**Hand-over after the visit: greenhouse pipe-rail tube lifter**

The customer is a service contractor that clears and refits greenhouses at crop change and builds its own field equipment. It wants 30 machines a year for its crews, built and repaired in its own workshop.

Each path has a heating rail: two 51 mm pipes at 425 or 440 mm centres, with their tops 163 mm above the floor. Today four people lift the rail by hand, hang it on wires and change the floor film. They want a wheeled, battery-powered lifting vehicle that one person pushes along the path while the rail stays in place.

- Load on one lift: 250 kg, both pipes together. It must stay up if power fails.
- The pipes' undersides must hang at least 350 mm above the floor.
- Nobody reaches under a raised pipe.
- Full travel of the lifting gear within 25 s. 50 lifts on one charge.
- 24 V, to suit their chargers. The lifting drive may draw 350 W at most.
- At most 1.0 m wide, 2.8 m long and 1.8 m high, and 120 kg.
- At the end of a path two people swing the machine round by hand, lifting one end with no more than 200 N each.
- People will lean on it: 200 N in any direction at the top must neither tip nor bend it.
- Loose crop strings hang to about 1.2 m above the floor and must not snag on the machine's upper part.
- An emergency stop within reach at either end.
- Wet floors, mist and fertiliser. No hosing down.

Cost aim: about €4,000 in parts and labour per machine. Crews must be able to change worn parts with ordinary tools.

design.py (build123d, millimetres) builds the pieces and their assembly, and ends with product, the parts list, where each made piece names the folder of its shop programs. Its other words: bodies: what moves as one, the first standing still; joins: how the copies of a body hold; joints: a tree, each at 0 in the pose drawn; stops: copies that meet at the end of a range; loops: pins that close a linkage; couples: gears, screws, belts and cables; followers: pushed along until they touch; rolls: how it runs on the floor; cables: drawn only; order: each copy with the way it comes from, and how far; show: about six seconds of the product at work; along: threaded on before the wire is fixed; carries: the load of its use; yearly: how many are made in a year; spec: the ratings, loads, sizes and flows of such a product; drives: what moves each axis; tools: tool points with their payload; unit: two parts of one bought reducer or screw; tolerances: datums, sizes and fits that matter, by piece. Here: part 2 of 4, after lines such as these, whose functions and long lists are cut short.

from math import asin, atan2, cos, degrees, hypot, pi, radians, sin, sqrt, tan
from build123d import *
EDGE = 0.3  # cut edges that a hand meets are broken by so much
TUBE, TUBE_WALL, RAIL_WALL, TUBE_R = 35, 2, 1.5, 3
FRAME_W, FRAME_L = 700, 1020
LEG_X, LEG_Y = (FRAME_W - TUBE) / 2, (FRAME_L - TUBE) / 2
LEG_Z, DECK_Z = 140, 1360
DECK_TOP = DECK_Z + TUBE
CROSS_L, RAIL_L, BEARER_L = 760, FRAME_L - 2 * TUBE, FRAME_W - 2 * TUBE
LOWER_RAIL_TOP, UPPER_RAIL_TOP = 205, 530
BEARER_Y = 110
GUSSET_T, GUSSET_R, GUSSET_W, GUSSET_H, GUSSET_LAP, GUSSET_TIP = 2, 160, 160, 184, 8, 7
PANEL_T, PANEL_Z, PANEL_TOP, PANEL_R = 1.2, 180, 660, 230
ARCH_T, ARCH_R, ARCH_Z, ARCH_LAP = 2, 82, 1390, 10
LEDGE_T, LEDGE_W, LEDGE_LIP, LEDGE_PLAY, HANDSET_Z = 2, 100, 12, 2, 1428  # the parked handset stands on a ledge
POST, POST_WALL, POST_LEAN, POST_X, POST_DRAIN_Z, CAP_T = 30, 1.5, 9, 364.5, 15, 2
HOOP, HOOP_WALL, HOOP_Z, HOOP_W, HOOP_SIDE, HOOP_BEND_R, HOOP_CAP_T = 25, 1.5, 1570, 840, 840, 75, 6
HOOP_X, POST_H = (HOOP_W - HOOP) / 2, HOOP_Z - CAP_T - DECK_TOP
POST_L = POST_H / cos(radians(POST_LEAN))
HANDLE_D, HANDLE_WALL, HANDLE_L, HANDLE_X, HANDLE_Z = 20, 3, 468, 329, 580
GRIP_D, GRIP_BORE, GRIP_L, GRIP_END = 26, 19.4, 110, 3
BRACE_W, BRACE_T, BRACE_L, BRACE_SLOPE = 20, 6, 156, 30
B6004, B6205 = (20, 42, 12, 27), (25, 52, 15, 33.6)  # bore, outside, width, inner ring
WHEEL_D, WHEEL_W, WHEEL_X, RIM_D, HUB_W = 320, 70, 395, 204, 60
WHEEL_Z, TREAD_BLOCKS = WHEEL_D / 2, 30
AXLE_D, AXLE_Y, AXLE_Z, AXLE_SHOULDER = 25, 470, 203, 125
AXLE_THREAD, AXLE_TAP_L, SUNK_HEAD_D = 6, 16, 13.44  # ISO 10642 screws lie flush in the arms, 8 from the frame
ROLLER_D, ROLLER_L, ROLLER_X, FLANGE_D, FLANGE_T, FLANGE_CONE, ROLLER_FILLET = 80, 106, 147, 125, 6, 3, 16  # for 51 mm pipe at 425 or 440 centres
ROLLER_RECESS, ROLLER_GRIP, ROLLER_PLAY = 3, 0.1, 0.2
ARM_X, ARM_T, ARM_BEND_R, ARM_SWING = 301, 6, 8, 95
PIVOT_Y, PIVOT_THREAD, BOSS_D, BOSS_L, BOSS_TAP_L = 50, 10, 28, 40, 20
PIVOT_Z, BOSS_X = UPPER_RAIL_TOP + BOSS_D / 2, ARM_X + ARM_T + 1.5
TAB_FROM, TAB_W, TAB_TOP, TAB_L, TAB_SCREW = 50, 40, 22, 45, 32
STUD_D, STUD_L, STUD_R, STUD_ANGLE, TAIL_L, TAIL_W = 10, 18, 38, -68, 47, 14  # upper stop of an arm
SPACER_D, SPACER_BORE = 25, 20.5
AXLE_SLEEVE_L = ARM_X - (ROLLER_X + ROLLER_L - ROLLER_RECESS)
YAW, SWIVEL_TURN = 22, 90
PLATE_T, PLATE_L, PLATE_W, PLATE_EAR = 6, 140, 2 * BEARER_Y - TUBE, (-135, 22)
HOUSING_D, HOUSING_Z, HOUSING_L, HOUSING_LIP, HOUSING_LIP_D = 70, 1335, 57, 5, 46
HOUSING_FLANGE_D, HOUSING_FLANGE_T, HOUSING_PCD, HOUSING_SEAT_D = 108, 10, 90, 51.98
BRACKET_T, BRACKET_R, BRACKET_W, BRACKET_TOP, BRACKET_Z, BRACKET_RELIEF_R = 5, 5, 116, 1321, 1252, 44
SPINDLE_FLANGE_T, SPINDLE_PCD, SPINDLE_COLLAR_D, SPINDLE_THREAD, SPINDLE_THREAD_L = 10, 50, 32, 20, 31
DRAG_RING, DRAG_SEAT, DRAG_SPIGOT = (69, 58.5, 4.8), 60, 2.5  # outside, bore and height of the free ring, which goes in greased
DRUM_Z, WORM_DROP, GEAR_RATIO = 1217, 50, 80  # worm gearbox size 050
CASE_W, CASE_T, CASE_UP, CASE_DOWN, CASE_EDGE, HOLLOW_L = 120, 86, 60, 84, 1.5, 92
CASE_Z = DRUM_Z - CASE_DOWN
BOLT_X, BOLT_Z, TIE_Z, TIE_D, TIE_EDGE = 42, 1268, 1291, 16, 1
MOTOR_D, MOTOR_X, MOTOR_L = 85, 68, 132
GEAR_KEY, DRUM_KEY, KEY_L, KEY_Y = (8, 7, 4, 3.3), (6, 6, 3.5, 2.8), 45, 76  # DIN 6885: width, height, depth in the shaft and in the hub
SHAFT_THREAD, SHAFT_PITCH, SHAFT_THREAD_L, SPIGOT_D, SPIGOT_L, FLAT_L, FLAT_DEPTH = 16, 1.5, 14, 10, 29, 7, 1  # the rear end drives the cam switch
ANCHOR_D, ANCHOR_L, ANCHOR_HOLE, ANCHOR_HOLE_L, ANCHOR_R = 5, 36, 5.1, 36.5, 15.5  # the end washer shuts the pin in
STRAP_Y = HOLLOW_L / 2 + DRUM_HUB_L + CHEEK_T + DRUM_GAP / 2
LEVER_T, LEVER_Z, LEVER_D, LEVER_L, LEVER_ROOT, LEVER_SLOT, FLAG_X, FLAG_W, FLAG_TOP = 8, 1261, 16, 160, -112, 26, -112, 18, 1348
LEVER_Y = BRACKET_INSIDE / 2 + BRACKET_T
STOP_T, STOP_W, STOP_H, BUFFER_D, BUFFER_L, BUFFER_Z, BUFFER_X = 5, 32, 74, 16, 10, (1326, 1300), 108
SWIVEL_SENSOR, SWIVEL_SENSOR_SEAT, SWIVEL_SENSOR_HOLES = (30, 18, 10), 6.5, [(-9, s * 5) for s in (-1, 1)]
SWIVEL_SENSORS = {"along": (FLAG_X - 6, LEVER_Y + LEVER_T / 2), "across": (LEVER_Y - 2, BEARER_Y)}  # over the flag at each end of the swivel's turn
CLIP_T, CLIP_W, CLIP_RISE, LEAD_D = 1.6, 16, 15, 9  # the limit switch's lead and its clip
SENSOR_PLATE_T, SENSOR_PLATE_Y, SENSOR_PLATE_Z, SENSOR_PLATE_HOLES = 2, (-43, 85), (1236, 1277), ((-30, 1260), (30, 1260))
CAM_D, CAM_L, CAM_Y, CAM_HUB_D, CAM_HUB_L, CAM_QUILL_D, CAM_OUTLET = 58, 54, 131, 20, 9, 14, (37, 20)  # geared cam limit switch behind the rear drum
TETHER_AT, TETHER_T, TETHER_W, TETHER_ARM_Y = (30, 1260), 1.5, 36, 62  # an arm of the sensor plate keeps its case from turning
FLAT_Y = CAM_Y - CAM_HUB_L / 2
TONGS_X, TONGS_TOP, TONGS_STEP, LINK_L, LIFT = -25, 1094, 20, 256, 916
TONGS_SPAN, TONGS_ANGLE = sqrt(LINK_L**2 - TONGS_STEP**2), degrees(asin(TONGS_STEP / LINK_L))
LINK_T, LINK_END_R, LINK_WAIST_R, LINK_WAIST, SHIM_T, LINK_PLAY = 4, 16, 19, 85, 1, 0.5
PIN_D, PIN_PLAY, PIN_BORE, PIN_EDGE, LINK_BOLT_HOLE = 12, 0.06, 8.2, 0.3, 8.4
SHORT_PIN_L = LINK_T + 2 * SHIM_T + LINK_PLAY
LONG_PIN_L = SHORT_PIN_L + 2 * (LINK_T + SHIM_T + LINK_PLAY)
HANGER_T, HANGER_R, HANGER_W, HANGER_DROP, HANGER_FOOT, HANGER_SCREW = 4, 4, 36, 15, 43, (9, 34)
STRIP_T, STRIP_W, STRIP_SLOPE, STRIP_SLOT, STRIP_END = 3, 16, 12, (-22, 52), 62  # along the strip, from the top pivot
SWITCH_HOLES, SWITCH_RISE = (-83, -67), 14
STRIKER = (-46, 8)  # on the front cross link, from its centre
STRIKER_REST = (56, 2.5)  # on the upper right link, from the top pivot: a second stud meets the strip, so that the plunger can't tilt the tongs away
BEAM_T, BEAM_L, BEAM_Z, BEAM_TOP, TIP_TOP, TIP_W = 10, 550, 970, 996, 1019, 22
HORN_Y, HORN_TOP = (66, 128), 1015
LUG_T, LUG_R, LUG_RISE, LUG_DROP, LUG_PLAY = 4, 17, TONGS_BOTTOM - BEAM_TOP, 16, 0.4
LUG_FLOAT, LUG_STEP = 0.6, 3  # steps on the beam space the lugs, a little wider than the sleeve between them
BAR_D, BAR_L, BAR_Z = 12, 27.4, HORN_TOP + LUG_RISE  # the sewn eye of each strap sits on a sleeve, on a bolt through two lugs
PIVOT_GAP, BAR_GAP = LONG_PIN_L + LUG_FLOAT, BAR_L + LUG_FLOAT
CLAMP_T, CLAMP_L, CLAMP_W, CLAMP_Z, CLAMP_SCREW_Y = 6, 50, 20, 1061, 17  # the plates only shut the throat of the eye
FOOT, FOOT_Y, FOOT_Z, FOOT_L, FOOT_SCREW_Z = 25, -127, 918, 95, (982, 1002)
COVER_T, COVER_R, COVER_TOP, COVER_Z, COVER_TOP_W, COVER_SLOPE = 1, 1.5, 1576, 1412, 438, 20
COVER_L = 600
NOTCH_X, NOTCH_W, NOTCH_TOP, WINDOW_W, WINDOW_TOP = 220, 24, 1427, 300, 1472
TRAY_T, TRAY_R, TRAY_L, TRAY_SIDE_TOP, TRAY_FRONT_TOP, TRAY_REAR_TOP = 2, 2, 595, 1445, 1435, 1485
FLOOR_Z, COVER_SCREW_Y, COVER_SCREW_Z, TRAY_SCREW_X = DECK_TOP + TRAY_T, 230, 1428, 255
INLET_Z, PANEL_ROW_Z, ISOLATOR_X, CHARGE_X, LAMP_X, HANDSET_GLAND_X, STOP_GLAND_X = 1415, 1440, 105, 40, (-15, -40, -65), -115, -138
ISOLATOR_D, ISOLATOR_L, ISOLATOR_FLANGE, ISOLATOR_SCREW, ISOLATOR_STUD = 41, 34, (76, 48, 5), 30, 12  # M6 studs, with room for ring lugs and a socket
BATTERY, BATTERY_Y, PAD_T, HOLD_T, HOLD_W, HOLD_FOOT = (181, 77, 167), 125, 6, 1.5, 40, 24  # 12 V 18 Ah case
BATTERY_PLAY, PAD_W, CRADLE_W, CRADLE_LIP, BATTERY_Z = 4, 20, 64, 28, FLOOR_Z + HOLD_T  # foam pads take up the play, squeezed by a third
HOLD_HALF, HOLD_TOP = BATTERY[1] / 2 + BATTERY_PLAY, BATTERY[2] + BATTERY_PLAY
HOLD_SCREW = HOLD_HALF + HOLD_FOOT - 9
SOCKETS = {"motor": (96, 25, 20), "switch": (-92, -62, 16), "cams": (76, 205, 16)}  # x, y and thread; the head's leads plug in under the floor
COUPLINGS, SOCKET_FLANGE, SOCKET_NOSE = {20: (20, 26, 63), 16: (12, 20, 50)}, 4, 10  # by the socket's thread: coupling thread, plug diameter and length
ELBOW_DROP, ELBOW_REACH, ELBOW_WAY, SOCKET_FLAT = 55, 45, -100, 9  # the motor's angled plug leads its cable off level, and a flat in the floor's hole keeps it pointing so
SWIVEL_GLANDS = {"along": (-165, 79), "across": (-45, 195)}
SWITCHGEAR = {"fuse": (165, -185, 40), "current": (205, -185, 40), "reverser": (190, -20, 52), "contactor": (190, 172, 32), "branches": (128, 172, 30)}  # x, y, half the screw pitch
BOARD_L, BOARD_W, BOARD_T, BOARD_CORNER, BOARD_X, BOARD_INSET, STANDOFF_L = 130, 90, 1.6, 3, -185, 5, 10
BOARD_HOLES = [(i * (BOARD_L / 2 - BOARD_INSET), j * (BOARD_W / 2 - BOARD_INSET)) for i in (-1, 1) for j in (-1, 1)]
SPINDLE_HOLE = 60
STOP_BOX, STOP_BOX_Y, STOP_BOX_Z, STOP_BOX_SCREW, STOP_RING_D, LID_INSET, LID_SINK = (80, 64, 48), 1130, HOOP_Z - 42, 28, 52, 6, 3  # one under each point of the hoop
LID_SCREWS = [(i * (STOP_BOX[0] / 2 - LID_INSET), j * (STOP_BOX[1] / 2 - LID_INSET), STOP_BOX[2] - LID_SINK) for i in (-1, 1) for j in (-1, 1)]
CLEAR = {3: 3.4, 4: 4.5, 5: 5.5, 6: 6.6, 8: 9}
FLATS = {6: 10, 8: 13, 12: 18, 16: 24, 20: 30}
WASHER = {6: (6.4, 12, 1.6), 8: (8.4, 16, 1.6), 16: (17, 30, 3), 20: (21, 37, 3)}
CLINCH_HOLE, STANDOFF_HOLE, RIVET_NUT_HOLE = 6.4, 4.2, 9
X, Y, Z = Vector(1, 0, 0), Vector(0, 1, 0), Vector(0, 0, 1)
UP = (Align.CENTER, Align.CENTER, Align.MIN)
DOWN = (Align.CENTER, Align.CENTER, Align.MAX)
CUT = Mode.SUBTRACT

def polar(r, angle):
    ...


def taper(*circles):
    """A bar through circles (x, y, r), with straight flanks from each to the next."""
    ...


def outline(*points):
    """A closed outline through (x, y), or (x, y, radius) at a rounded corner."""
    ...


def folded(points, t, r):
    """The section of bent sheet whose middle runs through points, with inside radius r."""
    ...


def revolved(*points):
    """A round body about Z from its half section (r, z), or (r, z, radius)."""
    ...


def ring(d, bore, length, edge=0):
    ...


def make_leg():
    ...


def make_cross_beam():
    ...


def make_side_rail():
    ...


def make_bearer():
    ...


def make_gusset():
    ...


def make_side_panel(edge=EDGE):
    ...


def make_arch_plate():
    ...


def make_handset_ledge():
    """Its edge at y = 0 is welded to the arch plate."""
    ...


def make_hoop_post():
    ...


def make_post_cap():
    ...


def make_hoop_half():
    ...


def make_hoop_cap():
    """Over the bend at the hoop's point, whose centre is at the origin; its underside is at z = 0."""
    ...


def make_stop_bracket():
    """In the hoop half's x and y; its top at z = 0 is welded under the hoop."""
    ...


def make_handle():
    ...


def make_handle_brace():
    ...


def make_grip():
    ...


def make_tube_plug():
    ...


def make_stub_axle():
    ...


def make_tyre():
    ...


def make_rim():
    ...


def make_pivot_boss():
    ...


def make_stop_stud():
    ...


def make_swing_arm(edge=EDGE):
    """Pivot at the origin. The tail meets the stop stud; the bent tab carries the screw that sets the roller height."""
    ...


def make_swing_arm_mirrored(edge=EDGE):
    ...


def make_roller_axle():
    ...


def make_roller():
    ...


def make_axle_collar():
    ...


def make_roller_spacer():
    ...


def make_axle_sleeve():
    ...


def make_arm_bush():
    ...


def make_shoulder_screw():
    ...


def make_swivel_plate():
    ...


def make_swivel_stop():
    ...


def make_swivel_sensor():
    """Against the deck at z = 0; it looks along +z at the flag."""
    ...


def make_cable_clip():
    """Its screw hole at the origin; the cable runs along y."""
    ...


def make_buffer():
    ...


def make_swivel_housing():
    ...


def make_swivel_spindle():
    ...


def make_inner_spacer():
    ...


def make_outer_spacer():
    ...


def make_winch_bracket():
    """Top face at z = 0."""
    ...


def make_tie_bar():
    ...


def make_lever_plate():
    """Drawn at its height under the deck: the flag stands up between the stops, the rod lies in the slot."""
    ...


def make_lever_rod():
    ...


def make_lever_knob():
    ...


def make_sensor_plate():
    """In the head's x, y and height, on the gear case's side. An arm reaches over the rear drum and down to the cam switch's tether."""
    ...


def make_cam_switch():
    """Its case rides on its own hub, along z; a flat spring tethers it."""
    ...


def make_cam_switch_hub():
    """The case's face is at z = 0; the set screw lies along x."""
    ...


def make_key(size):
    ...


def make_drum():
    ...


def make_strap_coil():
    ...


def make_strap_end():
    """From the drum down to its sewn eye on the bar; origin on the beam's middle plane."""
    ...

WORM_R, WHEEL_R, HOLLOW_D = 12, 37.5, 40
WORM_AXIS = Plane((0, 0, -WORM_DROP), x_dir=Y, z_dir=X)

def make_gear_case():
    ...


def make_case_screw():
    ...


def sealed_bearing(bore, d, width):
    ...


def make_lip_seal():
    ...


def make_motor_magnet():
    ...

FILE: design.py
def make_motor_brake():
    """Coil, springs and plates, on the inside of the drive end shield."""
    return revolved((13, 12.5), (17, 12.5), (17, 12), (36, 12), (36, 28), (13, 28), (13, 26), (32, 26), (32, 23), (13, 23))


def make_brake_disc():
    return revolved((6, 20), (11, 20), (11, 23.1), (30, 23.1), (30, 25.9), (6, 25.9))


def make_brush():
    """Carbon brush in its holder under a slotted cap, along z from the motor's axis."""
    with BuildPart() as p:
        add(revolved((0, 15.1), (3.5, 15.1), (3.5, 24), (6, 24), (6, MOTOR_D / 2 + 0.5), (0, MOTOR_D / 2 + 0.5)))
        with Locations((0, 0, MOTOR_D / 2 + 0.5)):
            Box(12, 1.5, 3, mode=CUT)
    return p.part


def make_terminal_boot():
    """On the motor's end face at z = 0; the cable enters its neck from +y."""
    with BuildPart() as p:
        Cylinder(9, 22, align=UP)
        fillet(p.edges().sort_by(Axis.Z)[-1], 6)
        with Locations(Plane((0, 0, 15), z_dir=(0, cos(radians(25)), -sin(radians(25))))):
            Cone(8.5, 6.5, 36, align=UP)
        Box(60, 90, 30, align=DOWN, mode=CUT)
    return p.part


# ---------------------------------------------------------------- lazy tongs and hook
def link(holes, waist):
    """holes: (x, d) from the centre pivot; waist: where the link is widest."""
    shape = taper((holes[0][0], 0, LINK_END_R), (waist, 0, LINK_WAIST_R), (holes[-1][0], 0, LINK_END_R))
    with BuildPart(mode=Mode.PRIVATE) as p:
        with BuildSketch():
            add(shape)
            for x, d in holes:
                with Locations((x, 0)):
                    Circle(d / 2, mode=CUT)
        extrude(amount=LINK_T, dir=Z)
    return p.part


def make_outer_half_link():
    return link([(0, PIN_D), (LINK_L, LINK_BOLT_HOLE)], LINK_WAIST)


def make_inner_half_link():
    return link([(0, PIN_D), (LINK_L, PIN_D)], LINK_WAIST)


def make_outer_cross_link():
    return link([(x, LINK_BOLT_HOLE) for x in (-LINK_L, 0, LINK_L)], 0)


def make_inner_cross_link():
    return link([(x, PIN_D) for x in (-LINK_L, 0, LINK_L)], 0)


def make_short_pivot_sleeve():
    return ring(PIN_D - PIN_PLAY, PIN_BORE, SHORT_PIN_L, PIN_EDGE)


def make_long_pivot_sleeve():
    return ring(PIN_D - PIN_PLAY, PIN_BORE, LONG_PIN_L, PIN_EDGE)


def make_hanger():
    """Top pivot at the origin, inner face at z = 0; the foot is screwed under the gear case."""
    top, reach = CASE_Z - TONGS_TOP, HANGER_FOOT - LONG_PIN_L / 2
    section = folded([(-HANGER_DROP, HANGER_T / 2), (top - HANGER_T / 2, HANGER_T / 2), (top - HANGER_T / 2, reach)], HANGER_T, HANGER_R)
    with BuildPart() as p:
        with BuildSketch(Plane.YZ):
            add(section)
        extrude(amount=HANGER_W / 2, both=True)
        fillet(p.edges().filter_by(Axis.Z).group_by(Axis.Y)[0], 10)
        Cylinder(LINK_BOLT_HOLE / 2, HANGER_T, align=UP, mode=CUT)
        with Locations(*[Plane((s * HANGER_SCREW[0], top, HANGER_SCREW[1] - LONG_PIN_L / 2), z_dir=Y) for s in (-1, 1)]):
            Cylinder(CLEAR[6] / 2, HANGER_T, align=DOWN, mode=CUT)
    return p.part


def make_switch_strip():
    """Top pivot at the origin. Its bolt clamps the strip through the slot, set so that the folded tongs lie level."""
    w, end, neck, low, high = STRIP_W / 2, SWITCH_HOLES[0] - 6, SWITCH_HOLES[1] + 20, SWITCH_RISE - 9, SWITCH_RISE + 9
    shape = outline((STRIP_END, -w, w - 1), (STRIP_END, w, w - 1), (neck, w, 3), (neck, high, 3), (end, high, 3), (end, low, 3), (neck - 13, low, 3), (neck - 5, -w, 5))
    with BuildPart() as p:
        with BuildSketch():
            add(shape)
            with Locations((sum(STRIP_SLOT) / 2, 0)):
                SlotCenterToCenter(STRIP_SLOT[1] - STRIP_SLOT[0], LINK_BOLT_HOLE, mode=CUT)
            with Locations(*[(x, SWITCH_RISE) for x in SWITCH_HOLES]):
                Circle(2, mode=CUT)
        extrude(amount=STRIP_T)
    return p.part


STRIKER_AT = Vector(TONGS_X, 0, TONGS_TOP - 2 * TONGS_STEP) + Vector(STRIKER[0], 0, STRIKER[1]).rotate(Axis.Y, -TONGS_ANGLE)
STRIKER_REST_AT = Vector(TONGS_X, 0, TONGS_TOP) + Vector(STRIKER_REST[0], 0, STRIKER_REST[1]).rotate(Axis.Y, TONGS_ANGLE)
STRIKER_ON_STRIP = (STRIKER_AT - (TONGS_X, 0, TONGS_TOP)).rotate(Axis.Y, STRIP_SLOPE)
SWITCH_T, PLUNGER_D, PLUNGER_L, PLUNGER_TRAVEL = 16, 8, 36, 6  # it opens after 1.5, which leaves the hook 7 to come to rest
PLUNGER_AT = Plane((STRIKER_ON_STRIP.X, STRIKER_ON_STRIP.Z + STUD_D / 2, 6.5), z_dir=Y)


def make_limit_switch():
    """Back at z = 0, in the strip's x and y."""
    with BuildPart() as p:
        with Locations((SWITCH_HOLES[0] - 6, SWITCH_RISE)):
            Box(29, 22, SWITCH_T, align=(Align.MIN, Align.CENTER, Align.MIN))
        fillet(p.edges().filter_by(Axis.Z), 1.5)
        with Locations(*[(x, SWITCH_RISE, SWITCH_T) for x in SWITCH_HOLES]):
            Hole(2.1)
    return p.part


def make_switch_head():
    x = SWITCH_HOLES[0] + 23
    with BuildPart() as p:
        with Locations((x, SWITCH_RISE - 20)):
            Box(14, 38, SWITCH_T, align=Align.MIN)
        fillet(p.edges().filter_by(Axis.Z), 2)
        with Locations(PLUNGER_AT):
            Cylinder(PLUNGER_D / 2 + 0.05, PLUNGER_L + 3, align=UP, mode=CUT)
    return p.part


def make_switch_plunger():
    return ring(PLUNGER_D, 0, PLUNGER_L, 1)


def make_switch_gland():
    return revolved((0, 0), (7.8, 0), (7.8, 6), (6.5, 6), (6.5, 8), (7.8, 8), (7.8, 20), (4.5, 30), (0, 30))


def make_hook_beam():
    """Drawn at its stowed height. It passes between the pipes lengthwise and takes both when turned."""
    end, lugs, tongue = BEAM_L / 2, PIVOT_GAP / 2 + LUG_T + LUG_PLAY / 4, (BAR_GAP - LUG_PLAY / 2) / 2
    half = [(end - 18, BEAM_Z, 8), (end, BEAM_Z + 18, 8), (end, TIP_TOP, 2), (end - 7, TIP_TOP, 2), (end - TIP_W, BEAM_TOP, 8), (HORN_Y[1] + 14, BEAM_TOP + 5, 10), (HORN_Y[1], HORN_TOP, 8),
            (STRAP_Y + tongue, HORN_TOP), (STRAP_Y + tongue, HORN_TOP + LUG_STEP, 1), (STRAP_Y - tongue, HORN_TOP + LUG_STEP, 1), (STRAP_Y - tongue, HORN_TOP),
            (HORN_Y[0], HORN_TOP, 4), (HORN_Y[0], BEAM_TOP, 12), (lugs + 20, BEAM_TOP, 20), (lugs + 6, BEAM_TOP + LUG_STEP, 5), (lugs, BEAM_TOP + LUG_STEP, 1), (lugs, BEAM_TOP)]
    shape = outline(*half, *[(-q[0], *q[1:]) for q in half[::-1]])
    with BuildPart() as p:
        with BuildSketch():
            add(shape)
            with Locations(*[(FOOT_Y, z) for z in FOOT_SCREW_Z]):
                Circle(3, mode=CUT)
        extrude(amount=BEAM_T)
    return p.part


def make_strap_bar():
    return ring(BAR_D, PIN_BORE, BAR_L, PIN_EDGE)


def make_hook_lug():
    """Its bolt hole at the origin; the slot straddles the beam."""
    low, seat, half = -LUG_RISE - LUG_DROP, -LUG_RISE, (BEAM_T + LUG_PLAY) / 2
    shape = outline((half, low), (LUG_R, low, 3), (LUG_R, LUG_R - 2, 10), (-LUG_R, LUG_R - 2, 10), (-LUG_R, low, 3), (-half, low), (-half, seat), (half, seat))
    with BuildPart() as p:
        with BuildSketch():
            add(shape)
            Circle(LINK_BOLT_HOLE / 2, mode=CUT)
        extrude(amount=LUG_T)
    return p.part


def make_strap_clamp():
    with BuildPart() as p:
        with BuildSketch():
            RectangleRounded(CLAMP_L, CLAMP_W, 5)
            with GridLocations(2 * CLAMP_SCREW_Y, 0, 2, 1):
                Circle(CLEAR[6] / 2, mode=CUT)
        extrude(amount=CLAMP_T)
    return p.part


def make_hook_foot():
    """It lands on the floor with the beam just under the pipes."""
    with BuildPart() as p:
        Box(FOOT, FOOT, FOOT_L, align=UP)
        with Locations(*[Plane((FOOT / 2, 0, z - FOOT_Z), z_dir=X) for z in FOOT_SCREW_Z]):
            Hole(CLEAR[6] / 2)
    return p.part


# ---------------------------------------------------------------- battery box
def cover_x(z, inward=0):
    """Half width at height z of the cover's sloping side, or of a plane that far inside it."""
    return COVER_TOP_W / 2 + (COVER_TOP - z) * tan(radians(COVER_SLOPE)) - inward / cos(radians(COVER_SLOPE))


def cover_screw_planes(inward):
    out = polar(1, COVER_SLOPE)
    return [Plane((i * (cover_x(COVER_SCREW_Z) - inward * out[0]), j * COVER_SCREW_Y, COVER_SCREW_Z - inward * out[1]), x_dir=Y, z_dir=(i * out[0], 0, out[1])) for j in (-1, 1) for i in (-1, 1)]


def make_box_cover(edge=EDGE):
    t, top = COVER_T, COVER_TOP - COVER_T / 2
    foot, eave, end = cover_x(COVER_Z, t / 2), cover_x(top, t / 2), (COVER_L - t) / 2
    ridge, knee = eave - (COVER_R + t / 2) * tan(radians(45 - COVER_SLOPE / 2)), COVER_TOP - t - COVER_R
    sides = folded([(-foot, COVER_Z), (-eave, top), (eave, top), (foot, COVER_Z)], t, COVER_R)
    ends = folded([(-end, knee - 1), (-end, top), (end, top), (end, knee - 1)], t, COVER_R)
    half = [(ridge - 1, knee - 1), (cover_x(knee - 4), knee - 4), (cover_x(COVER_Z), COVER_Z)]
    gable = outline(*half, *[(-x, z) for x, z in half[::-1]])
    with BuildPart() as p:
        with BuildSketch(Plane.XZ):
            add(sides)
        extrude(amount=COVER_L / 2 - t - COVER_R - 0.5, both=True)
        with BuildSketch(Plane.YZ):
            add(ends)
        extrude(amount=ridge - 1, both=True)
        with BuildSketch(Plane.XZ.offset(COVER_L / 2 - t)):
            add(gable)
            with Locations((-NOTCH_X, COVER_Z), (NOTCH_X, COVER_Z)):
                RectangleRounded(NOTCH_W, 2 * (NOTCH_TOP - COVER_Z), 3, mode=CUT)
        extrude(amount=t)
        with BuildSketch(Plane.XZ.offset(-COVER_L / 2)):
            add(gable)
            with Locations((0, COVER_Z)):
                RectangleRounded(WINDOW_W, 2 * (WINDOW_TOP - COVER_Z), 10, mode=CUT)
        extrude(amount=t)
        if edge:  # all round the four walls, below their bends
            chamfer([e for e in p.edges() if e.length > 2 * t and e.center().Z < knee - 5], edge)
        with Locations(*cover_screw_planes(0)):
            Cylinder(CLEAR[6] / 2, t, align=DOWN, mode=CUT)
    return p.part


TRAY_SCREWS = [(i * TRAY_SCREW_X, j * BEARER_Y) for j in (-1, 1) for i in (-1, 1)]
FLOOR_NUTS = ([(0, j * BATTERY_Y + s * HOLD_SCREW) for j in (-1, 1) for s in (-1, 1)] + [(x, y + s * half) for x, y, half in SWITCHGEAR.values() for s in (-1, 1)])
STANDOFFS = [(BOARD_X - v, u) for u, v in BOARD_HOLES]
ISOLATOR_SCREWS = [ISOLATOR_X + s * ISOLATOR_SCREW for s in (-1, 1)]


def make_box_base():
    t, floor, end, inward = TRAY_T, DECK_TOP + TRAY_T / 2, (TRAY_L - TRAY_T) / 2, COVER_T + TRAY_T / 2
    foot, lip = cover_x(floor, inward), cover_x(TRAY_SIDE_TOP, inward)
    sides = folded([(-lip, TRAY_SIDE_TOP), (-foot, floor), (foot, floor), (lip, TRAY_SIDE_TOP)], t, TRAY_R)
    ridge, knee = foot - (TRAY_R + t / 2) * tan(radians(45 + COVER_SLOPE / 2)) - 1, FLOOR_Z + TRAY_R + 1
    ends = folded([(-end, knee), (-end, floor), (end, floor), (end, knee)], t, TRAY_R)
    with BuildPart() as p:
        with BuildSketch(Plane.XZ):
            add(sides)
        extrude(amount=TRAY_L / 2 - t - TRAY_R - 0.5, both=True)
        with BuildSketch(Plane.YZ):
            add(ends)
        extrude(amount=ridge, both=True)
        for face, top in ((TRAY_L / 2 - t, TRAY_FRONT_TOP), (-TRAY_L / 2, TRAY_REAR_TOP)):  # the end walls reach over the sides and shut the corners
            half = [(ridge, knee), (cover_x(knee + 2, COVER_T + 1), knee + 2), (cover_x(top, COVER_T + 1), top)]
            with BuildSketch(Plane.XZ.offset(face)):
                add(outline(*half, *[(-x, z) for x, z in half[::-1]]))
            extrude(amount=t)
        with BuildSketch(Plane.XY.offset(DECK_TOP)):
            Circle(SPINDLE_HOLE / 2)
            for spots, d in ((TRAY_SCREWS, CLEAR[6] + 1.4), (FLOOR_NUTS, CLINCH_HOLE), (STANDOFFS, STANDOFF_HOLE), (SWIVEL_GLANDS.values(), 12.3),
                             *[([(x, y)], size + 0.3) for x, y, size in SOCKETS.values()]):
                with Locations(*spots):
                    Circle(d / 2)
            with Locations(Location(SOCKETS["motor"][:2], ELBOW_WAY)), Locations((SOCKET_FLAT + 0.15, 0)):
                Rectangle(2, SOCKETS["motor"][2], align=(Align.MIN, Align.CENTER), mode=CUT)
        extrude(amount=t, mode=CUT)
        with BuildSketch(Plane.XZ.offset(TRAY_L / 2 - t)):
            with Locations((-NOTCH_X, INLET_Z), (NOTCH_X, INLET_Z)):
                Circle(12.3 / 2)
        extrude(amount=t, mode=CUT)
        with BuildSketch(Plane.XZ.offset(-TRAY_L / 2)):
            for spots, d in (((ISOLATOR_X,), ISOLATOR_D + 0.5), (ISOLATOR_SCREWS, CLINCH_HOLE), ((CHARGE_X,), 20.3), (LAMP_X, 8.2), ((HANDSET_GLAND_X, STOP_GLAND_X), 12.3)):
                with Locations(*[(x, PANEL_ROW_Z) for x in spots]):
                    Circle(d / 2)
        extrude(amount=t, mode=CUT)
        with Locations(*cover_screw_planes(COVER_T)):
            Cylinder(CLINCH_HOLE / 2, t, align=DOWN, mode=CUT)
    return p.part


def make_battery_strap():
    t, side, toe = HOLD_T, HOLD_HALF + HOLD_T / 2, HOLD_HALF + HOLD_FOOT
    section = folded([(-toe, t / 2), (-side, t / 2), (-side, HOLD_TOP + t / 2), (side, HOLD_TOP + t / 2), (side, t / 2), (toe, t / 2)], t, TRAY_R)
    with BuildPart() as p:
        with BuildSketch(Plane.YZ):
            add(section)
        extrude(amount=HOLD_W / 2, both=True)
        with Locations((0, -HOLD_SCREW, 0), (0, HOLD_SCREW, 0)):
            Cylinder(CLEAR[5] / 2, t, align=UP, mode=CUT)
    return p.part


def make_battery_cradle():
    t, end = HOLD_T, (BATTERY[0] + HOLD_T) / 2 + BATTERY_PLAY
    with BuildPart() as p:
        with BuildSketch(Plane.XZ):
            add(folded([(-end, CRADLE_LIP), (-end, t / 2), (end, t / 2), (end, CRADLE_LIP)], t, t))
        extrude(amount=CRADLE_W / 2, both=True)
        with BuildSketch():
            RectangleRounded(HOLD_W, 2 * (HOLD_HALF + HOLD_FOOT), 4)
            with Locations((0, -HOLD_SCREW), (0, HOLD_SCREW)):
                Circle(CLEAR[5] / 2, mode=CUT)
        extrude(amount=t)
    return p.part


POLE_X, POLE_Y, POLE_Z = 78, 26, 163


def make_battery():
    length, width, height = BATTERY
    with BuildPart() as p:
        Box(length, width, height, align=UP)
        fillet(p.edges().filter_by(Axis.Z), 4)
        fillet(p.edges().group_by(Axis.Z)[0], 2)
        with Locations(*[(s * POLE_X, POLE_Y, height) for s in (-1, 1)]):
            Box(30, 30, 12, align=DOWN, mode=CUT)
        with Locations(*[(s * POLE_X, POLE_Y, height - 12) for s in (-1, 1)]):
            Cylinder(6, POLE_Z - height + 12, align=UP)
    return p.part


def make_battery_pad():
    with BuildPart() as p:
        Box(HOLD_W, PAD_W, PAD_T, align=UP)
    return p.part


def switchgear(kind, width, height, studs):
    """A moulded body on a foot with two screw holes, and its terminal studs on top."""
    half = SWITCHGEAR[kind][2]
    with BuildPart(mode=Mode.PRIVATE) as p:
        with BuildSketch():
            RectangleRounded(width, 2 * half + 16, 4)
            with Locations((0, -half), (0, half)):
                Circle(CLEAR[5] / 2, mode=CUT)
        extrude(amount=3)
        with BuildSketch():
            RectangleRounded(width, 2 * half - 18, 5)
        extrude(amount=height)
        with Locations(*[(x, y, height) for x, y in studs]):
            Cylinder(6, 4, align=UP)
            Cylinder(3, 12, align=UP)
    return p.part


STUDS = {"fuse": [(0, -18), (0, 18)], "current": [(0, -18), (0, 18)], "contactor": [(0, 12), (0, -12)], "reverser": [(14, 24), (-14, 24), (-14, -24), (14, -24)], "branches": [(-8, 13), (-8, -13), (8, 13), (8, -13)]}
GEAR_H = {"fuse": 24, "current": 24, "contactor": 68, "reverser": 70, "branches": 20}


def make_fuse_holder():
    return switchgear("fuse", 26, GEAR_H["fuse"], STUDS["fuse"])


def make_current_sensor():
    return switchgear("current", 30, GEAR_H["current"], STUDS["current"])


def make_branch_fuses():
    return switchgear("branches", 32, GEAR_H["branches"], STUDS["branches"])


def make_main_contactor():
    return switchgear("contactor", 40, GEAR_H["contactor"], STUDS["contactor"])


def make_reversing_contactor():
    return switchgear("reverser", 56, GEAR_H["reverser"], STUDS["reverser"])


def make_isolator():
    with BuildPart() as p:
        with BuildSketch():
            RectangleRounded(*ISOLATOR_FLANGE[:2], 12)
            with GridLocations(2 * ISOLATOR_SCREW, 0, 2, 1):
                Circle(CLEAR[5] / 2, mode=CUT)
        extrude(amount=ISOLATOR_FLANGE[2])
        add(revolved((0, -ISOLATOR_L), (ISOLATOR_D / 2, -ISOLATOR_L, 2), (ISOLATOR_D / 2, 0), (22, 0), (22, 14, 3), (0, 14)))
        with Locations((0, 0, 14)):
            Box(38, 10, 14, align=UP)
        with Locations((0, 0, -ISOLATOR_L)), GridLocations(2 * ISOLATOR_STUD, 0, 2, 1):
            Cylinder(3, 12, align=DOWN)
    return p.part


def make_socket(d):
    """The panel's face is at z = 0. The keyway in its nose lets the plug in one way only."""
    nose, top = COUPLINGS[d][0] / 2, SOCKET_FLANGE + SOCKET_NOSE
    with BuildPart() as p:
        add(revolved((0, -14), (d / 2, -14), (d / 2, 0), (nose, 0), (nose, top - 0.5), (nose - 0.5, top), (nose - 1.8, top), (nose - 1.8, SOCKET_FLANGE), (0, SOCKET_FLANGE)))
        add(hexagon(d + 4, SOCKET_FLANGE))
        with Locations((0, 0, SOCKET_FLANGE)):
            Box(nose - 1, 1.5, SOCKET_NOSE, align=(Align.MIN, Align.CENTER, Align.MIN), mode=CUT)
    return p.part


def make_motor_socket():
    d = SOCKETS["motor"][2]
    with BuildPart() as p:
        add(make_socket(d))
        with Locations((SOCKET_FLAT, 0, 0)):
            Box(d, d, d, align=(Align.MIN, Align.CENTER, Align.MAX), mode=CUT)
    return p.part


def make_plug(d):
    """Drawn screwed home on its socket."""
    nose, r, length = COUPLINGS[d][0] / 2, COUPLINGS[d][1] / 2, COUPLINGS[d][2]
    mouth, seat = SOCKET_FLANGE + 1, SOCKET_FLANGE + SOCKET_NOSE
    end = mouth + length
    with BuildPart() as p:
        add(revolved((nose, mouth), (r, mouth, 1), (r, seat + 4), (r - 2, seat + 4), (r - 2, seat + 5), (r, seat + 5), (r, end - 14), (r - 1.5, end - 13), (r - 1.5, end, 3), (0, end), (0, seat), (nose, seat)))
        with Locations((0, 0, mouth)), PolarLocations(r, 12):
            Cylinder(0.8, seat + 4 - mouth, align=UP, mode=CUT)
    return p.part


def make_motor_plug():
    """Its cable leaves along x."""
    d = SOCKETS["motor"][2]
    r = COUPLINGS[d][1] / 2 - 3
    with BuildPart() as p:
        add(make_plug(d))
        with Locations(Plane((0, 0, ELBOW_DROP), z_dir=X)):
            add(revolved((0, 0), (r, 0), (r, ELBOW_REACH - 16), (r + 1.5, ELBOW_REACH - 16), (r + 1.5, ELBOW_REACH, 3), (0, ELBOW_REACH)))
    return p.part


def make_charge_socket():
    return revolved((0, -28), (9, -28), (9, -14), (10, -14), (10, 0), (15, 0), (15, 4, 1), (8, 4), (8, -12), (0, -12))


def make_lamp():
    return revolved((0, -22), (3.2, -22), (3.2, -12), (4, -12), (4, 0), (5.5, 0), (5.5, 2), (3.5, 2), (3.5, 6, 3), (0, 6))


def make_spindle_cap():
    r = SPINDLE_HOLE / 2
    return revolved((r - 2, -TRAY_T - 2), (r - 0.5, -TRAY_T - 2), (r + 1, -TRAY_T), (r, -TRAY_T), (r, 0), (r + 5, 0), (r + 5, 2), (r, 2), (r - 4, 32, 5), (0, 32), (0, 30), (r - 6, 30, 3), (r - 2, 2))


def make_vent_plug():
    with BuildPart() as p:
        add(revolved((0, -8), (6, -8), (6, 0), (8, 0), (8, 14, 1.5), (0, 14)))
        add(hexagon(17, 5))
    return p.part


def make_control_board():
    with BuildPart() as p:
        with BuildSketch():
            RectangleRounded(BOARD_L, BOARD_W, BOARD_CORNER)
            with Locations(*BOARD_HOLES):
                Circle(1.6, mode=CUT)
        extrude(amount=BOARD_T)
    return p.part


def make_stop_case():
    w, h, deep = STOP_BOX
    with BuildPart() as p:
        with BuildSketch():
            RectangleRounded(w, h, 5)
        extrude(amount=deep)
        fillet(p.edges().group_by(Axis.Z)[-1], 2)
        with BuildSketch(Plane.XY.offset(deep - 14)):  # seam of the lid
            RectangleRounded(w + 2, h + 2, 5)
            RectangleRounded(w - 1.2, h - 1.2, 4.4, mode=CUT)
        extrude(amount=0.8, mode=CUT)
        with Locations(*LID_SCREWS):
            Cylinder(3, LID_SINK, align=UP, mode=CUT)
        with Locations((0, 0, deep)):
            Hole(11.1, 20)
        with Locations((0, 0, deep - 0.6)):
            add(ring(STOP_RING_D, STOP_RING_D - 1.6, 0.6), mode=CUT)
        with Locations((-STOP_BOX_SCREW, 0, 0), (STOP_BOX_SCREW, 0, 0)):
            Cylinder(2.5, 12, align=UP, mode=CUT)
        with Locations(Plane((-w / 2, 0, 20), z_dir=X)):
            Cylinder(6, 10, align=UP, mode=CUT)
    return p.part


def make_lid_screw():
    with BuildPart() as p:
        add(revolved((0, 0), (2.7, 0), (2.7, 2.2, 1), (0, 2.2)))
        with Locations((0, 0, 2.2)), PolarLocations(0, 2, angular_range=180):
            Box(3, 0.7, 2.4, mode=CUT)
    return p.part


def make_stop_button():
    return revolved((0, -20), (11.1, -20), (11.1, 0), (14.5, 0), (14.5, 8), (11, 8), (11, 14), (18, 14), (18, 21, 3), (9, 24), (0, 24.5))


HANDSET, HANDSET_KEYS, HANDSET_MAGNET = (180, 60, 44), (-40, 0, 52), (32, 7)


def make_handset():
    """Its magnetic back at z = 0; the lead leaves at -x."""
    with BuildPart() as p:
        with BuildSketch():
            RectangleRounded(*HANDSET[:2], 14)
        extrude(amount=HANDSET[2])
        fillet(p.edges().group_by(Axis.Z)[-1], 5)
        with Locations(Plane((-HANDSET[0] / 2, 0, HANDSET[2] / 2), z_dir=-X)):
            Cone(11, 6, 30, align=UP)
        with Locations(*[(x, 0, HANDSET[2]) for x in HANDSET_KEYS]):
            Hole(11.1, 20)
        Cylinder(HANDSET_MAGNET[0] / 2 + 0.05, HANDSET_MAGNET[1], align=UP, mode=CUT)
    return p.part


def make_handset_key():
    return revolved((0, -20), (11.1, -20), (11.1, 0), (14.5, 0), (14.5, 5, 1), (11, 5), (11, 7, 1.5), (0, 7))


# ---------------------------------------------------------------- standard parts
def hexagon(flats, height, z=0):
    r, corner = flats / 2, flats / sqrt(3)
    cone = revolved((0, z), (r, z), (corner + 0.1, z + 0.07 * flats), (corner + 0.1, z + height - 0.07 * flats), (r, z + height), (0, z + height))
    with BuildPart(mode=Mode.PRIVATE) as p:
        with BuildSketch(Plane.XY.offset(z)):
            RegularPolygon(r, 6, major_radius=False)
        extrude(amount=height)
        add(cone, mode=Mode.INTERSECT)
    return p.part


def screw(d, length, head, key):
    tip = min(0.12 * d, 0.6)
    with BuildPart(mode=Mode.PRIVATE) as p:
        add(revolved((0, -length), (d / 2 - tip, -length), (d / 2, tip - length), (d / 2, 0), *head, (0, head[-1][1])))
        with BuildSketch(Plane.XY.offset(head[-1][1])):
            RegularPolygon(key / 2, 6, major_radius=False)
        extrude(amount=-0.55 * head[-1][1], mode=CUT)
    return p.part


def make_cap_screw(d, length):
    r, key = {3: (2.75, 2.5), 4: (3.5, 3), 5: (4.25, 4), 6: (5, 5), 8: (6.5, 6)}[d]
    return screw(d, length, [(r, 0), (r, 0.9 * d), (r - 0.1 * d, d)], key)


def make_button_screw(d, length):
    r, key = {3: (2.85, 2), 4: (3.8, 2.5), 5: (4.75, 3), 8: (7, 5)}[d]
    return screw(d, length, [(r, 0), (r, 0.08 * d), (0.85 * r, 0.3 * d), (0.45 * r, 0.55 * d)], key)


def make_sunk_screw(length):
    r = AXLE_THREAD / 2
    with BuildPart() as p:
        add(revolved((0, -length), (r - 0.6, -length), (r, 0.6 - length), (r, r - SUNK_HEAD_D / 2), (SUNK_HEAD_D / 2, 0), (0, 0)))
        with BuildSketch():
            RegularPolygon(2, 6, major_radius=False)
        extrude(amount=-2.5, mode=CUT)
    return p.part


def make_set_screw(d, length):
    with BuildPart() as p:
        add(revolved((0, -length), (0.38 * d, -length), (d / 2, 0.12 * d - length), (d / 2, 0), (0, 0)))
        with BuildSketch():
            RegularPolygon(d / 4, 6, major_radius=False)
        extrude(amount=-d / 2, mode=CUT)
    return p.part


def make_hex_bolt(d, length):
    with BuildPart() as p:
        add(revolved((0, -length), (d / 2 - 0.6, -length), (d / 2, 0.6 - length), (d / 2, 0), (0, 0)))
        add(hexagon(FLATS[d], {6: 4, 8: 5.3}[d]))
    return p.part


def make_nut(d, height, collar=0):
    with BuildPart() as p:
        add(hexagon(FLATS[d], height))
        if collar:
            with Locations((0, 0, height)):
                Cone(0.47 * FLATS[d], 0.4 * FLATS[d], collar, align=UP)
        Cylinder(d / 2, height + collar, align=UP, mode=CUT)
    return p.part


def make_lock_nut(d):
    return make_nut(d, {6: 5.2, 8: 6.8, 16: 14.8, 20: 18}[d], 0.3 * d)


def make_washer(d):
    bore, outside, t = WASHER[d]
    return ring(outside, bore, t)


def make_inner_ring(size):
    return ring(size[3], size[0], size[2])


def make_outer_ring(size):
    bore, d, width, inner = size
    lip = d / 2 - (inner - bore) / 2
    return revolved((inner / 2 + 0.05, 0.3), (lip, 0.3), (lip, 0), (d / 2, 0), (d / 2, width), (lip, width), (lip, width - 0.3), (inner / 2 + 0.05, width - 0.3))


def make_gland():
    d, flats, length, bore = 12, 15, 22, 6.5
    with BuildPart() as p:
        add(revolved((0, -8), (d / 2, -8), (d / 2, 7), (flats / 2 + 0.9, 7), (flats / 2 + 0.9, length - 5), (d / 2, length), (0, length)))
        add(hexagon(flats, 3.5))
        Cylinder(bore / 2, 2 * length, mode=CUT)
    return p.part


def make_clinch_nut():
    return revolved((2.5, -0.9), (CLINCH_HOLE / 2, -0.9), (CLINCH_HOLE / 2, 0), (4.35, 0), (4.35, 2), (2.5, 2))


def make_rivet_nut():
    return revolved((3, 0), (RIVET_NUT_HOLE / 2, 0), (RIVET_NUT_HOLE / 2, -14), (3, -14))


# ---------------------------------------------------------------- places
def at(origin, z=Z, x=None):
    """The place whose z axis is z."""
    z = Vector(z)
    return Plane(origin, x_dir=Vector(x) if x is not None else X if abs(z.Z) > 0.9 else Z, z_dir=z).location


def standing(origin, along, t):
    """A flat piece upright: its x along, its y up, its thickness t centred on origin."""
    normal = Vector(along).cross(Z)
    return at(Vector(origin) - normal * (t / 2), normal, along)


HEAD = Rot(0, 0, -YAW)  # all that swivels is placed with the hook beam along the rail, then turned
ENDS = (-1, 1)
CORNERS = [(i, j) for j in ENDS for i in ENDS]


def turned(*v):
    """A point or direction of the swivelling head."""
    return Vector(*v).rotate(Axis.Z, -YAW)


def pivot(side, step, y=0):
    """A pivot of the lazy tongs: side -1, 0 or 1, and 0 to 4 steps down."""
    return Vector(TONGS_X + side * TONGS_SPAN, y, TONGS_TOP - step * TONGS_STEP)


def link_at(start, end, y):
    return HEAD * at(pivot(*start, y + LINK_T / 2), -Y, pivot(*end) - pivot(*start))


END_PIVOTS, MID_PIVOTS = [(0, 0), (0, 4)], [(-1, 1), (1, 1), (0, 2), (-1, 3), (1, 3)]
OUTER_Y = (SHORT_PIN_L + LINK_T) / 2
SHORT_GRIP, LONG_GRIP = SHORT_PIN_L / 2 + LINK_T, LONG_PIN_L / 2 + HANGER_T
LUG_GRIP, BAR_GRIP = PIVOT_GAP / 2 + LUG_T, BAR_GAP / 2 + LUG_T
TONGS_BOLTS = [*[(p, SHORT_GRIP, SHORT_GRIP) for p in MID_PIVOTS], (END_PIVOTS[0], LONG_GRIP + STRIP_T, LONG_GRIP), (END_PIVOTS[1], LUG_GRIP, LUG_GRIP)]  # pivot, faces under head and nut
GEARMOTOR = HEAD * Pos(0, 0, DRUM_Z)
MOTOR = GEARMOTOR * WORM_AXIS.offset(MOTOR_X).location
BOARD = at((BOARD_X, 0, DECK_TOP + STANDOFF_L), Z, Y)
STOP_CASES = [at((0, j * STOP_BOX_Y, STOP_BOX_Z), Y * j, X) for j in ENDS]
HANDSET_AT = at((0, FRAME_L / 2 + ARCH_T, HANDSET_Z), Y, X)
STRIP_AT = HEAD * at(pivot(0, 0, -LONG_GRIP), -Y, X) * Rot(0, 0, STRIP_SLOPE)
SWITCH_AT = STRIP_AT * Pos(0, 0, STRIP_T)

STOPS = [at((-BUFFER_X, LEVER_Y - BUFFER_L, 0), Y, X), at((LEVER_Y + LEVER_T + BUFFER_L, BUFFER_X, 0), -X, Y)]  # face of each stop, z toward the flag
WHEEL_SEATS, ROLLER_SEATS = (WHEEL_X - HUB_W / 2, WHEEL_X + HUB_W / 2 - B6004[2]), (ROLLER_X + ROLLER_RECESS, ROLLER_X + ROLLER_L - ROLLER_RECESS - B6004[2])
SWIVEL_SEATS = (HOUSING_Z + HOUSING_LIP, HOUSING_Z + HOUSING_L - B6205[2])
SPINDLE_SCREWS = [polar(SPINDLE_PCD / 2, 45 + 90 * k) for k in range(4)]
HOUSING_SCREWS = [polar(HOUSING_PCD / 2, 45 + 90 * k) for k in range(4)]
SWIVEL_SENSOR_SCREWS = {name: [(x + u, y + v) for u, v in SWIVEL_SENSOR_HOLES] for name, (x, y) in SWIVEL_SENSORS.items()}
BRACKET_BOLTS = [(i * BOLT_X, j, z, LEVER_Y + CLIP_T * (i < 0 and z == TIE_Z)) for z in (TIE_Z, BOLT_Z) for i, j in ((-1, -1), (1, -1), (1, 1))]
CLAMP_SCREWS = [j * STRAP_Y + s * CLAMP_SCREW_Y for j in ENDS for s in ENDS]
PADS = [at((0, 0, HOLD_TOP), -Z), *[at((0, s * HOLD_HALF, HOLD_TOP - HOLD_W), -Y * s, X) for s in ENDS],  # three in the strap, two in the cradle
        *[at((s * (BATTERY[0] / 2 + BATTERY_PLAY), 0, CRADLE_LIP - HOLD_T - PAD_W / 2 - 1), -X * s, Y) for s in ENDS]]
REAR_WALL, FRONT_WALL = TRAY_L / 2, -TRAY_L / 2
ELBOW_OUT = Vector(polar(1, ELBOW_WAY))


def on_wheel(i, j, x):
    return at((i * x, j * LEG_Y, WHEEL_Z), X * i)


def on_axle(i, j, x):
    return at((i * x, j * AXLE_Y, AXLE_Z), X * i)


def on_pivot(i, j, x, way=1):
    return at((i * x, j * PIVOT_Y, PIVOT_Z), X * i * way)


def arm_at(i, j):
    return at((i * ARM_X, j * PIVOT_Y, PIVOT_Z), X * i, Y * i)


def tab_at(i, j, z):
    return Pos(i * (ARM_X + TAB_SCREW), j * (PIVOT_Y + TAB_FROM + TAB_W / 2), z)


def on_drum(j, y):
    return HEAD * at((0, j * y, DRUM_Z), Y * j, X)


def on_bar(j, y, way=1):
    """On the bolt of a strap's eye, y outward from the strap's middle."""
    return HEAD * at((TONGS_X, j * (STRAP_Y + y), BAR_Z), Y * j * way)


def under_floor(name):
    return at((*SOCKETS[name][:2], DECK_TOP), -Z, ELBOW_OUT if name == "motor" else X)


def post_way(i):
    return Vector(i * sin(radians(POST_LEAN)), 0, cos(radians(POST_LEAN)))


def brace_way(j):
    return Vector(0, j * cos(radians(BRACE_SLOPE)), -sin(radians(BRACE_SLOPE)))


if __name__ == "__main__":
    leg, cross_beam, side_rail, bearer, gusset, side_panel = make_leg(), make_cross_beam(), make_side_rail(), make_bearer(), make_gusset(), make_side_panel()
    arch_plate, hoop_post, post_cap, hoop_half, handle, brace = make_arch_plate(), make_hoop_post(), make_post_cap(), make_hoop_half(), make_handle(), make_handle_brace()
    grip, tube_plug, stub_axle, tyre, rim, boss, stud = make_grip(), make_tube_plug(), make_stub_axle(), make_tyre(), make_rim(), make_pivot_boss(), make_stop_stud()
    arm, arm_mirrored, axle, roller, roller_spacer, axle_sleeve = make_swing_arm(), make_swing_arm_mirrored(), make_roller_axle(), make_roller(), make_roller_spacer(), make_axle_sleeve()
    arm_bush, shoulder_screw, swivel_stop, buffer, tie_bar, drum_key, drum = make_arm_bush(), make_shoulder_screw(), make_swivel_stop(), make_buffer(), make_tie_bar(), make_key(DRUM_KEY), make_drum()
    axle_collar, axle_screw, swivel_sensor, hanger, strap_bar, lid_screw = make_axle_collar(), make_sunk_screw(20), make_swivel_sensor(), make_hanger(), make_strap_bar(), make_lid_screw()
    inner_6004, outer_6004, inner_6205, outer_6205 = make_inner_ring(B6004), make_outer_ring(B6004), make_inner_ring(B6205), make_outer_ring(B6205)
    outer_half, inner_half, outer_cross = make_outer_half_link(), make_inner_half_link(), make_outer_cross_link()
    short_sleeve, long_sleeve, shim, lug, clamp = make_short_pivot_sleeve(), make_long_pivot_sleeve(), ring(24, PIN_D + 0.2, SHIM_T), make_hook_lug(), make_strap_clamp()
    coil, strap_end, battery, battery_strap, pad, lamp = make_strap_coil(), make_strap_end(), make_battery(), make_battery_strap(), make_battery_pad(), make_lamp()
    magnet, brush, case_screw, lip_seal, stop_button, handset_key = make_motor_magnet(), make_brush(), make_case_screw(), make_lip_seal(), make_stop_button(), make_handset_key()
    washer = {d: make_washer(d) for d in WASHER}
    lock_nut = {d: make_lock_nut(d) for d in (6, 8, 16, 20)}
    thin_nut = {d: make_nut(d, d / 2) for d in (8, 12, 16, 20)}
    gland, signal_socket, signal_plug = make_gland(), make_socket(16), make_plug(16)
    cap_screw = {size: make_cap_screw(*size) for size in ((3, 12), (4, 20), (5, 10), (6, 10), (6, 16), (6, 25), (6, 35), (8, 16))}
    button_screw = {size: make_button_screw(*size) for size in ((3, 6), (5, 10), (5, 12), (8, 20))}
    hex_bolt = {length: make_hex_bolt(8, length) for length in (20, 25, 30, 40, 45, 50)}
    nut_m8, clinch_nut, rivet_nut, standoff = make_nut(8, 6.8), make_clinch_nut(), make_rivet_nut(), ring(STANDOFF_HOLE, 3, STANDOFF_L)
    wheel_spacer, anchor_pin = ring(SPACER_D, SPACER_BORE, HUB_W - 2 * B6004[2]), ring(ANCHOR_D, 0, ANCHOR_L, 0.5)
    output_bearing, worm_bearing = sealed_bearing(HOLLOW_D, 68, 15), sealed_bearing(17, 40, 12)

    assembly = Compound(children=[
        *[Pos(i * LEG_X, j * LEG_Y, LEG_Z) * leg for i, j in CORNERS],  # Leg
        *[at((-CROSS_L / 2, j * LEG_Y, DECK_Z + TUBE / 2), X) * cross_beam for j in ENDS],  # Cross beam
        *[at((i * LEG_X, -RAIL_L / 2, top - TUBE / 2), Y) * side_rail for top in (LOWER_RAIL_TOP, UPPER_RAIL_TOP, DECK_TOP) for i in ENDS],  # Side rail
        *[at((-BEARER_L / 2, j * BEARER_Y, DECK_Z + TUBE / 2), X) * bearer for j in ENDS],  # Bearer
        *[standing((i * FRAME_W / 2, j * (FRAME_L + GUSSET_T) / 2, DECK_Z), -X * i, GUSSET_T) * gusset for i, j in CORNERS],  # Gusset
        *[standing((i * (FRAME_W + GUSSET_T) / 2, j * FRAME_L / 2, DECK_Z), -Y * j, GUSSET_T) * gusset for i, j in CORNERS],  # Gusset
        *[standing((i * (FRAME_W + PANEL_T) / 2, 0, 0), Y * i, PANEL_T) * side_panel for i in ENDS],  # Side panel
        standing((0, (FRAME_L + ARCH_T) / 2, ARCH_Z), -X, ARCH_T) * arch_plate,  # Arch plate-1
        Pos(0, FRAME_L / 2 + ARCH_T, HANDSET_Z - HANDSET[1] / 2 - LEDGE_T) * make_handset_ledge(),  # Handset ledge-1
        *[at((i * POST_X, j * LEG_Y, DECK_TOP), post_way(i), Y.cross(post_way(i)) * i) * hoop_post for i, j in CORNERS],  # Hoop post
        *[Pos(Vector(i * POST_X, j * LEG_Y, DECK_TOP) + post_way(i) * POST_L) * post_cap for i, j in CORNERS],  # Post cap
        *[at((0, 0, HOOP_Z + HOOP / 2), Z, X * j) * hoop_half for j in ENDS],  # Hoop half
        *[at((0, j * (HOOP_SIDE + HOOP_X - HOOP_BEND_R * sqrt(2)), HOOP_Z - HOOP_CAP_T), Z, X * j) * make_hoop_cap() for j in ENDS],  # Hoop cap
        *[at((0, 0, HOOP_Z), Z, X * j) * make_stop_bracket() for j in ENDS],  # Stop bracket
        *[at((i * HANDLE_X, j * FRAME_L / 2, HANDLE_Z), Y * j) * handle for i, j in CORNERS],  # Handle
        *[at((i * HANDLE_X, j * FRAME_L / 2, HANDLE_Z + HANDLE_D / 2 - brace_way(j).Z * BRACE_L), brace_way(j), X.cross(brace_way(j)) * j) * brace for i, j in CORNERS],  # Handle brace
        *[at((i * HANDLE_X, j * (FRAME_L / 2 + HANDLE_L + GRIP_END - GRIP_L), HANDLE_Z), Y * j) * grip for i, j in CORNERS],  # Grip
        *[at((i * CROSS_L / 2, j * LEG_Y, DECK_Z + TUBE / 2), X * i) * tube_plug for i, j in CORNERS],  # Tube plug

        *[on_wheel(i, j, FRAME_W / 2) * stub_axle for i, j in CORNERS],  # Stub axle
        *[on_wheel(i, j, WHEEL_X) * tyre for i, j in CORNERS],  # Tyre
        *[on_wheel(i, j, WHEEL_X) * rim for i, j in CORNERS],  # Rim
        *[on_wheel(i, j, x) * inner_6004 for i, j in CORNERS for x in WHEEL_SEATS],  # Wheel bearing inner
        *[on_wheel(i, j, x) * outer_6004 for i, j in CORNERS for x in WHEEL_SEATS],  # Wheel bearing outer
        *[on_wheel(i, j, WHEEL_SEATS[0] + B6004[2]) * wheel_spacer for i, j in CORNERS],  # Wheel spacer
        *[on_wheel(i, j, WHEEL_X + HUB_W / 2) * washer[16] for i, j in CORNERS],  # Wheel washer
        *[on_wheel(i, j, WHEEL_X + HUB_W / 2 + WASHER[16][2]) * lock_nut[16] for i, j in CORNERS],  # Wheel nut

        *[on_pivot(i, j, BOSS_X) * boss for i, j in CORNERS],  # Pivot boss
        *[at((i * BEARER_L / 2, j * (PIVOT_Y + polar(STUD_R, STUD_ANGLE)[0]), PIVOT_Z + polar(STUD_R, STUD_ANGLE)[1]), -X * i) * stud for i, j in CORNERS],  # Stop stud
        *[arm_at(j, j) * arm for j in ENDS],  # Swing arm
        *[arm_at(-j, j) * arm_mirrored for j in ENDS],  # Swing arm mirrored
        *[on_pivot(i, j, ARM_X + ARM_T, -1) * arm_bush for i, j in CORNERS],  # Arm bush
        *[on_pivot(i, j, BOSS_X - 10, -1) * shoulder_screw for i, j in CORNERS],  # Arm pivot screw
        *[tab_at(i, j, UPPER_RAIL_TOP + 45) * hex_bolt[45] for i, j in CORNERS],  # Height screw
        *[tab_at(i, j, PIVOT_Z + TAB_TOP) * nut_m8 for i, j in CORNERS],  # Height nut
        *[at((0, j * AXLE_Y, AXLE_Z), X) * axle for j in ENDS],  # Roller axle
        *[on_axle(i, j, AXLE_SHOULDER) * axle_collar for i, j in CORNERS],  # Axle collar
        *[on_axle(i, j, ROLLER_X) * roller for i, j in CORNERS],  # Roller
        *[on_axle(i, j, x) * inner_6004 for i, j in CORNERS for x in ROLLER_SEATS],  # Roller bearing inner
        *[on_axle(i, j, x) * outer_6004 for i, j in CORNERS for x in ROLLER_SEATS],  # Roller bearing outer
        *[on_axle(i, j, ROLLER_SEATS[0] + B6004[2]) * roller_spacer for i, j in CORNERS],  # Roller spacer
        *[on_axle(i, j, ARM_X - AXLE_SLEEVE_L) * axle_sleeve for i, j in CORNERS],  # Axle sleeve
        *[on_axle(i, j, ARM_X + ARM_T) * axle_screw for i, j in CORNERS],  # Axle screw

        Pos(0, 0, DECK_Z) * make_swivel_plate(),  # Swivel plate-1
        *[standing((face * Pos(0, 0, -STOP_T / 2)).position + Z * DECK_Z, face.x_axis.direction, STOP_T) * swivel_stop for face in STOPS],  # Swivel stop
        *[Pos(0, 0, z) * face * buffer for face in STOPS for z in BUFFER_Z],  # Buffer
        *[Pos(0, 0, z) * face * at((0, 0, -STOP_T), -Z) * button_screw[5, 10] for face in STOPS for z in BUFFER_Z],  # Buffer screw
        *[at((x, y, DECK_Z), -Z) * swivel_sensor for x, y in SWIVEL_SENSORS.values()],  # Swivel sensor
        *[at((x, y, DECK_Z - SWIVEL_SENSOR_SEAT), -Z) * cap_screw[3, 12] for spots in SWIVEL_SENSOR_SCREWS.values() for x, y in spots],  # Swivel sensor screw
        Pos(0, 0, HOUSING_Z) * make_swivel_housing(),  # Swivel housing-1
        *[Pos(x, y, DECK_Z + PLATE_T + HOUSING_FLANGE_T) * cap_screw[6, 16] for x, y in HOUSING_SCREWS],  # Housing screw
        *[Pos(0, 0, z) * inner_6205 for z in SWIVEL_SEATS],  # Swivel bearing inner
        *[Pos(0, 0, z) * outer_6205 for z in SWIVEL_SEATS],  # Swivel bearing outer
        Pos(0, 0, SWIVEL_SEATS[0] + B6205[2]) * make_inner_spacer(),  # Inner spacer-1
        Pos(0, 0, SWIVEL_SEATS[0] + B6205[2]) * make_outer_spacer(),  # Outer spacer-1
        HEAD * Pos(0, 0, BRACKET_TOP) * make_swivel_spindle(),  # Swivel spindle-1
        Pos(0, 0, HOUSING_Z - DRAG_RING[2]) * ring(*DRAG_RING),  # Drag ring-1
        Pos(0, 0, HOUSING_Z + HOUSING_L) * washer[20],  # Spindle washer-1
        Pos(0, 0, HOUSING_Z + HOUSING_L + WASHER[20][2]) * lock_nut[20],  # Spindle nut-1
        HEAD * Pos(0, 0, BRACKET_TOP) * make_winch_bracket(),  # Winch bracket-1
        *[HEAD * at((x, y, BRACKET_TOP - BRACKET_T), -Z) * washer[8] for x, y in SPINDLE_SCREWS],  # Washer M8
        *[HEAD * at((x, y, BRACKET_TOP - BRACKET_T - WASHER[8][2]), -Z) * cap_screw[8, 16] for x, y in SPINDLE_SCREWS],  # Spindle screw
        *[HEAD * at((i * BOLT_X, -CASE_T / 2, TIE_Z), Y) * tie_bar for i in ENDS],  # Tie bar
        *[HEAD * at((x, j * y, z), Y * j) * hex_bolt[20] for x, j, z, y in BRACKET_BOLTS],  # Bracket bolt
        *[HEAD * at((-BOLT_X, LEVER_Y + LEVER_T, z), Y) * hex_bolt[25] for z in (TIE_Z, BOLT_Z)],  # Lever bolt
        HEAD * at((-BOLT_X, -LEVER_Y, TIE_Z), -Y) * make_cable_clip(),  # Cable clip-1
        HEAD * standing((0, LEVER_Y + LEVER_T / 2, 0), X, LEVER_T) * make_lever_plate(),  # Lever plate-1
        HEAD * at((LEVER_ROOT, LEVER_Y + LEVER_T / 2, LEVER_Z), -X) * make_lever_rod(),  # Lever rod-1
        HEAD * at((LEVER_ROOT - LEVER_L, LEVER_Y + LEVER_T / 2, LEVER_Z), -X) * make_lever_knob(),  # Lever knob-1
        HEAD * make_sensor_plate(),  # Sensor plate-1
        *[HEAD * at((CASE_W / 2 + SENSOR_PLATE_T, y, z), X) * cap_screw[6, 10] for y, z in SENSOR_PLATE_HOLES],  # Sensor plate screw
        HEAD * at((TETHER_AT[0], CAM_Y - SENSOR_PLATE_T, TETHER_AT[1]), -Y) * clinch_nut,  # Tether nut-1
        on_drum(1, CAM_Y) * make_cam_switch(),  # Cam switch-1
        on_drum(1, CAM_Y) * make_cam_switch_hub(),  # Cam switch hub-1
        HEAD * at((SPIGOT_D / 2 - FLAT_DEPTH + 6, FLAT_Y, DRUM_Z), X) * make_set_screw(4, 6),  # Hub screw-1
        HEAD * at((TETHER_AT[0], CAM_Y + TETHER_T, TETHER_AT[1]), Y) * button_screw[5, 10],  # Tether screw-1

        GEARMOTOR * make_gear_case(),  # Gear case-1
